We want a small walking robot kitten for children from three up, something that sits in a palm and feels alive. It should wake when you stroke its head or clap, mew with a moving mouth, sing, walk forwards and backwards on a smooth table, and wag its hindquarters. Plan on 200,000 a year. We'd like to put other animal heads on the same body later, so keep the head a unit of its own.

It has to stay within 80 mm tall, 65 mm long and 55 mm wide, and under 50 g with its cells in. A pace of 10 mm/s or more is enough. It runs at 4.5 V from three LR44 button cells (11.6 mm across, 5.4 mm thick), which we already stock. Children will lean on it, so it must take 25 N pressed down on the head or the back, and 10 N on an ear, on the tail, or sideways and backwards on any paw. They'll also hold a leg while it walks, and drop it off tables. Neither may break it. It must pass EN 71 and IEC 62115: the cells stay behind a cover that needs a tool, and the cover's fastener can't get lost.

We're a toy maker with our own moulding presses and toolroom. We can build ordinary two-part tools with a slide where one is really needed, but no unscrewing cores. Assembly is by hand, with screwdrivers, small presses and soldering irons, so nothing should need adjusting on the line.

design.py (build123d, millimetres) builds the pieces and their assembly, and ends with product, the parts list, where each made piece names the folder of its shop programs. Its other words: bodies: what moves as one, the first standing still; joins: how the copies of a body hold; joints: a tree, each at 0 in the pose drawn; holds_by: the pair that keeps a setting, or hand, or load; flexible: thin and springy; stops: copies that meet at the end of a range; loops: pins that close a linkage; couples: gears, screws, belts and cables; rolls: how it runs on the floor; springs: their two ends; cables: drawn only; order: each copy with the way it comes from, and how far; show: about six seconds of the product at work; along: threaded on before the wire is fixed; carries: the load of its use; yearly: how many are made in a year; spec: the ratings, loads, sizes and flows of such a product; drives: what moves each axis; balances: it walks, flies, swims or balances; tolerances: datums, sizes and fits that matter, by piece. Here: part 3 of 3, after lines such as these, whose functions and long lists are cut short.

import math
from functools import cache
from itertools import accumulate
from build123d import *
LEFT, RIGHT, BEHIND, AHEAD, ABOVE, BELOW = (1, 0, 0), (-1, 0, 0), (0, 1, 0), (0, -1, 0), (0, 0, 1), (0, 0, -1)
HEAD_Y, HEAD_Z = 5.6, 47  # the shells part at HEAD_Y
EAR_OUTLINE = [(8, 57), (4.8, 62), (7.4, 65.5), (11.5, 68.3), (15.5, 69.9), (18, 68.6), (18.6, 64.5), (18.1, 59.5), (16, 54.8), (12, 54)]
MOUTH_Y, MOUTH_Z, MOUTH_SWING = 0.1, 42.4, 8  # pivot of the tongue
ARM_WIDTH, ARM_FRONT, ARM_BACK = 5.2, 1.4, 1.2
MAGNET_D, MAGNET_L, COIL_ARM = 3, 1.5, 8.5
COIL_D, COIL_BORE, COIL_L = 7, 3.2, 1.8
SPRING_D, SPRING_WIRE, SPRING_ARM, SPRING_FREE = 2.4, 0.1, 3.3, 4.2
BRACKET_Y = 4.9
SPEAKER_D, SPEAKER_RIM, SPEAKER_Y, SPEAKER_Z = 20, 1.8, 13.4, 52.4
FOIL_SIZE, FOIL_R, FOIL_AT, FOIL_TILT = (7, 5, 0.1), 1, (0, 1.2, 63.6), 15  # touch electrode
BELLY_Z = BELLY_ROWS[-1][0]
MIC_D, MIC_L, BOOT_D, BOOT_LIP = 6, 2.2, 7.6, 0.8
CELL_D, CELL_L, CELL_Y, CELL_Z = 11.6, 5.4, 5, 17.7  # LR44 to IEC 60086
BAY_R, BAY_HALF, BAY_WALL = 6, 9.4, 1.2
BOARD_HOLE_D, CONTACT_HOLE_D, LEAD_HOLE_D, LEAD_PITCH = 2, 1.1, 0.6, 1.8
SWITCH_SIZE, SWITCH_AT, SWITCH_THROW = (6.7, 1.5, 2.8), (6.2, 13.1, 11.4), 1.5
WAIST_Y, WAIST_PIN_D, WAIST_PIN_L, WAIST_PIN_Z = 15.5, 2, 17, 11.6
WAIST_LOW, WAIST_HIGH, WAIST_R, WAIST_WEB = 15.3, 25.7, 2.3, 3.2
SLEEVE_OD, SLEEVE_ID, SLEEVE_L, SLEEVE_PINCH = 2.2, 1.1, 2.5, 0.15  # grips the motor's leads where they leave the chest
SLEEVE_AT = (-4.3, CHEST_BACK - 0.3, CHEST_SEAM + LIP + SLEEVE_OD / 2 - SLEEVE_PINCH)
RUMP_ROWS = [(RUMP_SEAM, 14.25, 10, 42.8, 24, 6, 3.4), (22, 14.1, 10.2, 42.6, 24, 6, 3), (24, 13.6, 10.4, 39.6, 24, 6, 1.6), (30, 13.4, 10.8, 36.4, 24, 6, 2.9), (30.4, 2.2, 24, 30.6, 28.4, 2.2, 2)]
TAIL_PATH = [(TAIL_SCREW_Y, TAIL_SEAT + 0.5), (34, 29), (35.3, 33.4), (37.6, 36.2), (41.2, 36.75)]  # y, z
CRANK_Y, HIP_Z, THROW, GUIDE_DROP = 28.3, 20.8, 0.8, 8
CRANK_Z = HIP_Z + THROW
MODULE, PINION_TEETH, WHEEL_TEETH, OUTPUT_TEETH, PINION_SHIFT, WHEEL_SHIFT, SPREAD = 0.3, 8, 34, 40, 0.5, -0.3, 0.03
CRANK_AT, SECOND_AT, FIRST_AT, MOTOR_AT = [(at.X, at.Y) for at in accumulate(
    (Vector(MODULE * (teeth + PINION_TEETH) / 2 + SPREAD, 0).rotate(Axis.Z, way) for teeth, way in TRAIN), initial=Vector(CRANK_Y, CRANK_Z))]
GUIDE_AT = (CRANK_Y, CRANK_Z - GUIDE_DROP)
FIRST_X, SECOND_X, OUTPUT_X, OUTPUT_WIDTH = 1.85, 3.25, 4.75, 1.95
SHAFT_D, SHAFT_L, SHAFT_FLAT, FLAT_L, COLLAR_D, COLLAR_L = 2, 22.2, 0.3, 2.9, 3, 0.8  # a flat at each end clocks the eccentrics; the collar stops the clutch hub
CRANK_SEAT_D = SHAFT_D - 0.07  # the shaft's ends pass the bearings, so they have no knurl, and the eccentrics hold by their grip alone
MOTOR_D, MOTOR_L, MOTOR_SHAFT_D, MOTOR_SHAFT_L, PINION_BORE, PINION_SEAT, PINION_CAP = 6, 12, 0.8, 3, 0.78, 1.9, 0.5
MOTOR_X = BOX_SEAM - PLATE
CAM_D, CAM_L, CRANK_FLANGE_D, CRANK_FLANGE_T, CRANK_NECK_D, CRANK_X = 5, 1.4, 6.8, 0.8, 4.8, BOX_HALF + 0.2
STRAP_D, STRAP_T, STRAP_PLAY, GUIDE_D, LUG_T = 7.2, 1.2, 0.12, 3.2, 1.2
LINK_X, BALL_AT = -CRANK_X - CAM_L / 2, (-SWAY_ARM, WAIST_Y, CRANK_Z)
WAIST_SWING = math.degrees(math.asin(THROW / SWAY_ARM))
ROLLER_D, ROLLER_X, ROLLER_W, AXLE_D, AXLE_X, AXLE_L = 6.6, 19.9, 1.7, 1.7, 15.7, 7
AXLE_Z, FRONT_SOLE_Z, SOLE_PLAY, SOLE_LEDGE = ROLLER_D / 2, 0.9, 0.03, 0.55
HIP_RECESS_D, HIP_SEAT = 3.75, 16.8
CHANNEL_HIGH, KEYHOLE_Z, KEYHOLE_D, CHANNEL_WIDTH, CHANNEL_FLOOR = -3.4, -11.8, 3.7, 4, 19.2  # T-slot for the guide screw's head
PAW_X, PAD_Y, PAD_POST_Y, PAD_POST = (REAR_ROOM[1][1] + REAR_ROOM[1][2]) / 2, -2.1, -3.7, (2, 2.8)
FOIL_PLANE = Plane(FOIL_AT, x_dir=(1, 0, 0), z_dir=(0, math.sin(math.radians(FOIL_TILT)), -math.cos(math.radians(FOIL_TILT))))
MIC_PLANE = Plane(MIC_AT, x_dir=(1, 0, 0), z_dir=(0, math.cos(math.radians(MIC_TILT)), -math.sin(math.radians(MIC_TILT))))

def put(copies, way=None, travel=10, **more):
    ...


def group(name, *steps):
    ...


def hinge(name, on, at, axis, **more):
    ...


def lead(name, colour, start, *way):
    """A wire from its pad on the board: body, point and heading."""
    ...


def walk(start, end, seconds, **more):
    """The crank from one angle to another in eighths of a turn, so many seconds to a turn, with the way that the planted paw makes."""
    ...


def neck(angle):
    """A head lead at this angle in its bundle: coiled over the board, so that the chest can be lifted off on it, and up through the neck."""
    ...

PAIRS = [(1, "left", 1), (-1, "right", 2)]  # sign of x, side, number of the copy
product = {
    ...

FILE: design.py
    "joins": [
        ["Door nut-1", "Belly-1", "press"], ["Waist pin-1", "Belly-1", "press"], ["Switch-1", "Belly-1", "glue"],
        ["Microphone-1", "Microphone boot-1", "press"], ["Microphone boot-1", "Chest-1", "glue"],
        ["Nose-1", "Muzzle-1", "glue"], ["Muzzle-1", "Face-1", "glue"], ["Touch foil-1", "Face-1", "glue"],
        ["Speaker-1", "Head back-1", "glue"], ["Mouth coil-1", "Coil bracket-1", "glue"], ["Mouth magnet-1", "Tongue-1", "glue"],
        ["Motor-1", "Gearbox right-1", "glue"],
        ["Motor pinion-1", "Motor shaft-1", "press"], ["Clutch hub-1", "Crank shaft-1", "press"],
        ["Clutch hub-1", "Output wheel-1", "clamp"],  # two sprung detents in notches; the wheel turns on the hub when a leg is forced
        *[join for s, side, k in PAIRS for join in (
            [f"Cell contact-{k}", "Belly-1", "press"], [f"Cell contact-{k}", "Board-1", "solder"], [f"Gear pin-{k}", "Gearbox right-1", "press"], [f"Gear pin-{k}", "Gearbox left-1", "press"], [f"Eccentric-{k}", "Crank shaft-1", "press"],
            [f"Front sole {side}-1", f"Front leg {side}-1", "glue"], [f"Roller axle-{k}", f"Front sole {side}-1", "press"], [f"Rear sole-{k}", f"Rear leg {side}-1", "glue"])],
    ],
    "joints": [
        hinge("waist", "front", (0, WAIST_Y, WAIST_LOW), ABOVE, range=[-WAIST_SWING - 0.3, WAIST_SWING + 0.3]),  # the crank swings it through the sway link, each hip backward while its paw is down
        hinge("crank", "waist", (0, *CRANK_AT), RIGHT),
        hinge("second gear", "waist", (SECOND_X, *SECOND_AT), RIGHT),
        hinge("first gear", "waist", (FIRST_X, *FIRST_AT), RIGHT),
        hinge("rotor", "waist", (MOTOR_X, *MOTOR_AT), RIGHT),
        *[hinge(f"{side} hip", "crank", (s * HIP_SEAT, CRANK_Y, CRANK_Z - s * THROW), LEFT) for s, side, k in PAIRS],
        {**hinge("sway link", "crank", (LINK_X, CRANK_Y, CRANK_Z + THROW), LEFT), "type": "turn-slide", "range": [s * (CAM_L - STRAP_T) / 2 for s in (-1, 1)]},  # it floats on its cam as the ball goes round the waist pin
        *[hinge(f"{side} roller", "front", (s * ROLLER_X, 0, AXLE_Z), LEFT) for s, side, k in PAIRS],
        hinge("mouth", "front", (0, MOUTH_Y, MOUTH_Z), RIGHT, range=[0, MOUTH_SWING]),
        {"name": "switch", "type": "slide", "on": "front", "moves": "switch", "at": list(SWITCH_AT), "axis": list(RIGHT), "range": [0, SWITCH_THROW], "holds_by": ["Switch knob-1", "Switch-1"]},
    ],
    "stops": [{"joint": "mouth", "at": 0, "between": ["Tongue-1", "Face-1"]}, {"joint": "mouth", "at": MOUTH_SWING, "between": ["Tongue-1", "Muzzle-1"]}],
    "loops": [*[{"between": [f"{side} hip", "waist"], "type": "slot", "at": [s * HIP_SEAT, *GUIDE_AT], "axis": list(LEFT), "along": list(ABOVE)} for s, side, k in PAIRS],
              {"between": ["sway link", "front"], "type": "ball", "at": list(BALL_AT), "axis": list(LEFT)}],
    "couples": [{"follows": "second gear", "drive": "crank", "ratio": -OUTPUT_TEETH / PINION_TEETH, "between": ["Compound gear-2", "Output wheel-1"]},
                {"follows": "first gear", "drive": "second gear", "ratio": -WHEEL_TEETH / PINION_TEETH, "between": ["Compound gear-1", "Compound gear-2"]},
                {"follows": "rotor", "drive": "first gear", "ratio": -WHEEL_TEETH / PINION_TEETH, "between": ["Motor pinion-1", "Compound gear-1"]}],
    "drives": [{"joint": "crank", "by": ["Motor-1", "Motor shaft-1"], "rated": 0.003, "peak": 0.005, "speed": 790},
               {"joint": "mouth", "by": ["Mouth coil-1", "Mouth magnet-1"], "rated": 0.00005, "peak": 0.00005, "speed": 80}],
    # The coil, poled to attract the magnet, only pulls the tongue up against its stop; the spring lowers it
    "springs": [{"copy": "Tongue spring-1", "from": ["front", [0, BRACKET_Y, MOUTH_Z + SPRING_ARM]], "to": ["mouth", [0, MOUTH_Y + ARM_BACK, MOUTH_Z + SPRING_ARM]]}],
    "rolls": {"along": list(AHEAD), "wheels": [[f"{side} roller", f"Roller-{k}"] for s, side, k in PAIRS]},
    "balances": True,
    # One rail: 4.5 V from three LR44, 0.1 A running and 0.2 A at the motor's start, through the cell contacts, the resettable fuse F1,
    # the slide switch (switch a, b) and the reverse-polarity transistor Q4. Leads are soldered, as in toys of this size; those to chest and head have service loops.
    # Motor: H-bridge U2, with C6 across it (motor a, b). Speaker: transistor Q1 (speaker a, b). Mouth coil: transistor Q2 (coil a, b).
    # Microphone: fed through the filter R6, C5; amplifier Q3 to the controller's converter (microphone a, b). Touch foil: the controller's touch input (touch).
    "cables": [
        *[lead(f"motor {end}", colour, BELOW, *[("front", (SLEEVE_AT[0] + dx, SLEEVE_AT[1] - back, SLEEVE_AT[2]), BEHIND) for back in (SLEEVE_L, 0)],
               ("waist", (-7.5, 20.4 + dx, 19.4 + dx), (-1, 0, -0.2)), ("waist", (-12.2, 20.9 + dx, 17.4 + dx), (-0.2, 0.5, -1)),
               ("waist", (MOTOR_X - MOTOR_L, MOTOR_AT[0] - 1.2 + dx, MOTOR_AT[1] - 0.8 + 2 * dx), (0.5, 0.6, -0.6)))
          for end, colour, dx in (("a", "red", -0.27), ("b", "blue", 0.27))],
        *[lead(f"speaker {end}", "yellow", ABOVE, *neck(angle), ("front", (x, SPEAKER_Y - SPEAKER_RIM, SPEAKER_Z - 7.5), (0, 1, 0.4))) for end, angle, x in (("a", 198, -2), ("b", 126, 1))],
        lead("touch", "white", ABOVE, *neck(270), ("front", (-1, 7.8, 55), ABOVE), ("front", tuple(FOIL_PLANE.from_local_coords((0, -1, FOIL_SIZE[2]))), (0, -0.6, 1))),
        *[lead(f"coil {end}", "green", ABOVE, *neck(angle), ("front", (x, 7.6, 54.6), ABOVE), ("front", (x, 5.8, 56.6), AHEAD),
               ("front", (x, BRACKET_Y - COIL_L / 2, MOUTH_Z + COIL_ARM + math.sqrt(COIL_D ** 2 / 4 - x * x)), BELOW)) for end, angle, x in (("a", 54, 0.4), ("b", 342, 1.3))],
        *[lead(f"switch {end}", "red", BELOW, ("front", (SWITCH_AT[0] + dx - 1, 15.4, 20.6), BELOW), ("front", (SWITCH_AT[0] + dx, SWITCH_AT[1], SWITCH_AT[2] + SWITCH_SIZE[2] + 1), BELOW))
          for end, dx in (("a", 0), ("b", 1.5))],
        *[lead(f"microphone {end}", colour, ABOVE, ("front", (3, 1.5 + dx, 29), LEFT), ("front", (7.2, 0.4 + dx, 29), (1, -0.6, -0.3)), ("front", (8.7 + dx, -2.6, 25.5), BELOW),
               ("front", (6.7, -3, 21.5 - dx), RIGHT), ("front", (4.7 - dx, -2.6, 25.5), ABOVE), ("front", (5.2 - dx, -0.6, 29.6), (0, 1, 1)), ("front", (x + 2.5, 2.1, 30.4), RIGHT),
               ("front", tuple(MIC_PLANE.from_local_coords((x, -0.6, BOOT_LIP + MIC_L))), tuple(-MIC_PLANE.z_dir)))
          for end, colour, x, dx in (("a", "black", -LEAD_PITCH / 2, 0.27), ("b", "red", LEAD_PITCH / 2, -0.27))],
    ],
    "order": [
        group("motor", put(["Motor-1", "Motor shaft-1"]), put("Motor pinion-1", LEFT, 4)),
        group("crank", put("Crank shaft-1"), put("Clutch hub-1", LEFT), put("Output wheel-1", LEFT)),
        group("right eccentric", put("Eccentric-2"), put("Sway link-1", LEFT, 4)),
        group("gearbox", put("Gearbox right-1"), put(["Gear pin-1", "Gear pin-2"], LEFT), put("Compound gear-1", LEFT), put("Compound gear-2", LEFT), put("@crank", LEFT, 24), put("@motor", RIGHT, 24),
              put("Gearbox left-1", LEFT, 14), put(["Short screw-3", "Short screw-4"], RIGHT, 16), put("Eccentric-1", LEFT), put("@right eccentric", RIGHT), put("Hip screw-2", LEFT), put("Hip screw-4", RIGHT)),
        *[step for s, side, k in PAIRS for step in (
            group(f"{side} sole", put(f"Rear sole-{k}"), put(f"Grip pad-{k}", ABOVE)),
            group(f"{side} rear leg", put(f"Rear leg {side}-1"), put(f"@{side} sole", BELOW)),
            group(f"{side} front leg", put(f"Front leg {side}-1"), put(f"Front sole {side}-1", BELOW), put(f"Roller-{k}", BELOW), put(f"Roller axle-{k}", (s, 0, 0), 12)))],

        # Each rear leg is hung by its keyhole on the guide screw, and slid down until the hip screw can go in
        group("rear", put("Rump top-1"), put("Tail-1", ABOVE), put("Short screw-5", BELOW, 14), put("@gearbox", BELOW, 18), put("Rump bottom-1", BELOW, 14), put("Long screw-5", BELOW, 16),
              *[{"put": [f"@{side} rear leg"], "path": [[0, 0, s * THROW - GUIDE_DROP - KEYHOLE_Z], [s * 10, 0, 0]]} for s, side, k in PAIRS], put("Hip screw-1", LEFT), put("Hip screw-3", RIGHT)),
        group("microphone", put("Microphone boot-1"), put("Microphone-1", MIC_PLANE.z_dir, 5)),
        group("muzzle", put("Muzzle-1"), put("Nose-1", AHEAD)),
        group("tongue", put("Tongue-1"), put("Mouth magnet-1", BEHIND, 4)),
        group("bracket", put("Coil bracket-1"), put("Mouth coil-1", AHEAD, 4)),
        group("face", put("Face-1"), put("@muzzle", AHEAD), {"put": ["Touch foil-1"], "path": [list(FOIL_PLANE.z_dir * 3), [0, 12, 0]]}, put("@tongue", BEHIND, 20),
              put("Tongue spring-1", BEHIND), put("@bracket", BEHIND), put(["Short screw-1", "Short screw-2"], BEHIND), put(["Ear left-1", "Ear right-1"], BEHIND)),
        group("head back", put("Head back-1"), put("Speaker-1", AHEAD)),
        # The free ends of the head's leads go down through the neck before the head is closed, so that chest and head can be tested as one unit
        group("chest", put("Chest-1"), {"put": ["@microphone"], "path": [list(MIC_PLANE.z_dir * 3), [0, 0, -18]]}, put("@left front leg", BELOW, 12), put("@right front leg", BELOW, 12),
              put("@face", AHEAD, 16), put("@head back", BEHIND, 16), put(["Long screw-1", "Long screw-2", "Short screw-6", "Short screw-7"], BEHIND, 22)),
        put("Belly-1"), put("Door nut-1", ABOVE, 14), put(["Cell contact-1", "Cell contact-2"], ABOVE, 16), put("Waist pin-1", ABOVE, 16), put(["Switch-1", "Switch knob-1"], ABOVE, 18),
        put("@rear", ABOVE, 26), put("Lead sleeve-1", ABOVE), put("Board-1", ABOVE, 14),
        # All is soldered on the board's open top while the chest lies beside it on its leads
        put("@chest", ABOVE, 30), put(["Long screw-3", "Long screw-4"], BELOW, 22),
        # With the kitten on its back the washer lies in its nest, and the screw's thread is driven through it once and for all
        *[put(f"Cell-{k}", BELOW, 16) for k in (1, 3, 2)], put("Retaining washer-1", BELOW, 8),
        put("Battery door-1", BELOW, 8, turn={"at": [0, CELL_Y - BAY_R, BELLY_Z + 0.7], "axis": list(RIGHT), "angle": 40}),
        put("Door screw-1", BELOW, 8),
    ],
    "show": [{"move": {"mouth": MOUTH_SWING}, "seconds": 0.3}, {"move": {"mouth": 0}, "seconds": 0.3}, *walk(0, 1170, 0.7),
             *walk(1170, 990, 0.8, mouth=MOUTH_SWING), *walk(990, 1170, 0.8, mouth=0), *walk(1170, 990, 0.8, mouth=MOUTH_SWING), *walk(990, 360, 0.7, mouth=0)],
    "tolerances": {"Eccentric": {"features": [{"at": [0, 0, FLAT_L / 2], "d": CRANK_SEAT_D, "size": [-0.03, 0.035]}]},
                   "Crank shaft": {"features": [{"at": [-SHAFT_D / 2, 0, z], "size": [-0.026, 0]} for z in (FLAT_L / 2, SHAFT_L - FLAT_L / 2)]}},
    "carries": [{"on": ["Face-1", "Head back-1"], "newtons": 25}],
    "spec": {"grams": 40, "size": [47, 58, 70], "volts": 4.5,
             "loads": [{"on": "Rump top-1", "newtons": 25, "way": list(BELOW), "at": [0, CRANK_Y, RUMP_ROWS[-1][0]]},
                       {"on": "Tail-1", "newtons": 10, "way": list(BELOW), "at": [0, *TAIL_PATH[-1]]},
                       {"on": "Ear left-1", "newtons": 10, "way": list(BEHIND), "at": [EAR_OUTLINE[5][0], HEAD_Y, EAR_OUTLINE[5][1]]},
                       *[{"on": "Front leg left-1", "newtons": 10, "way": list(way), "at": [ROLLER_X, 0, ROLLER_D]} for way in (BEHIND, LEFT)],
                       *[{"on": "Rear leg left-1", "newtons": 10, "way": list(way), "at": [PAW_X, CRANK_Y, ROLLER_D]} for way in (BEHIND, LEFT)]]},
}
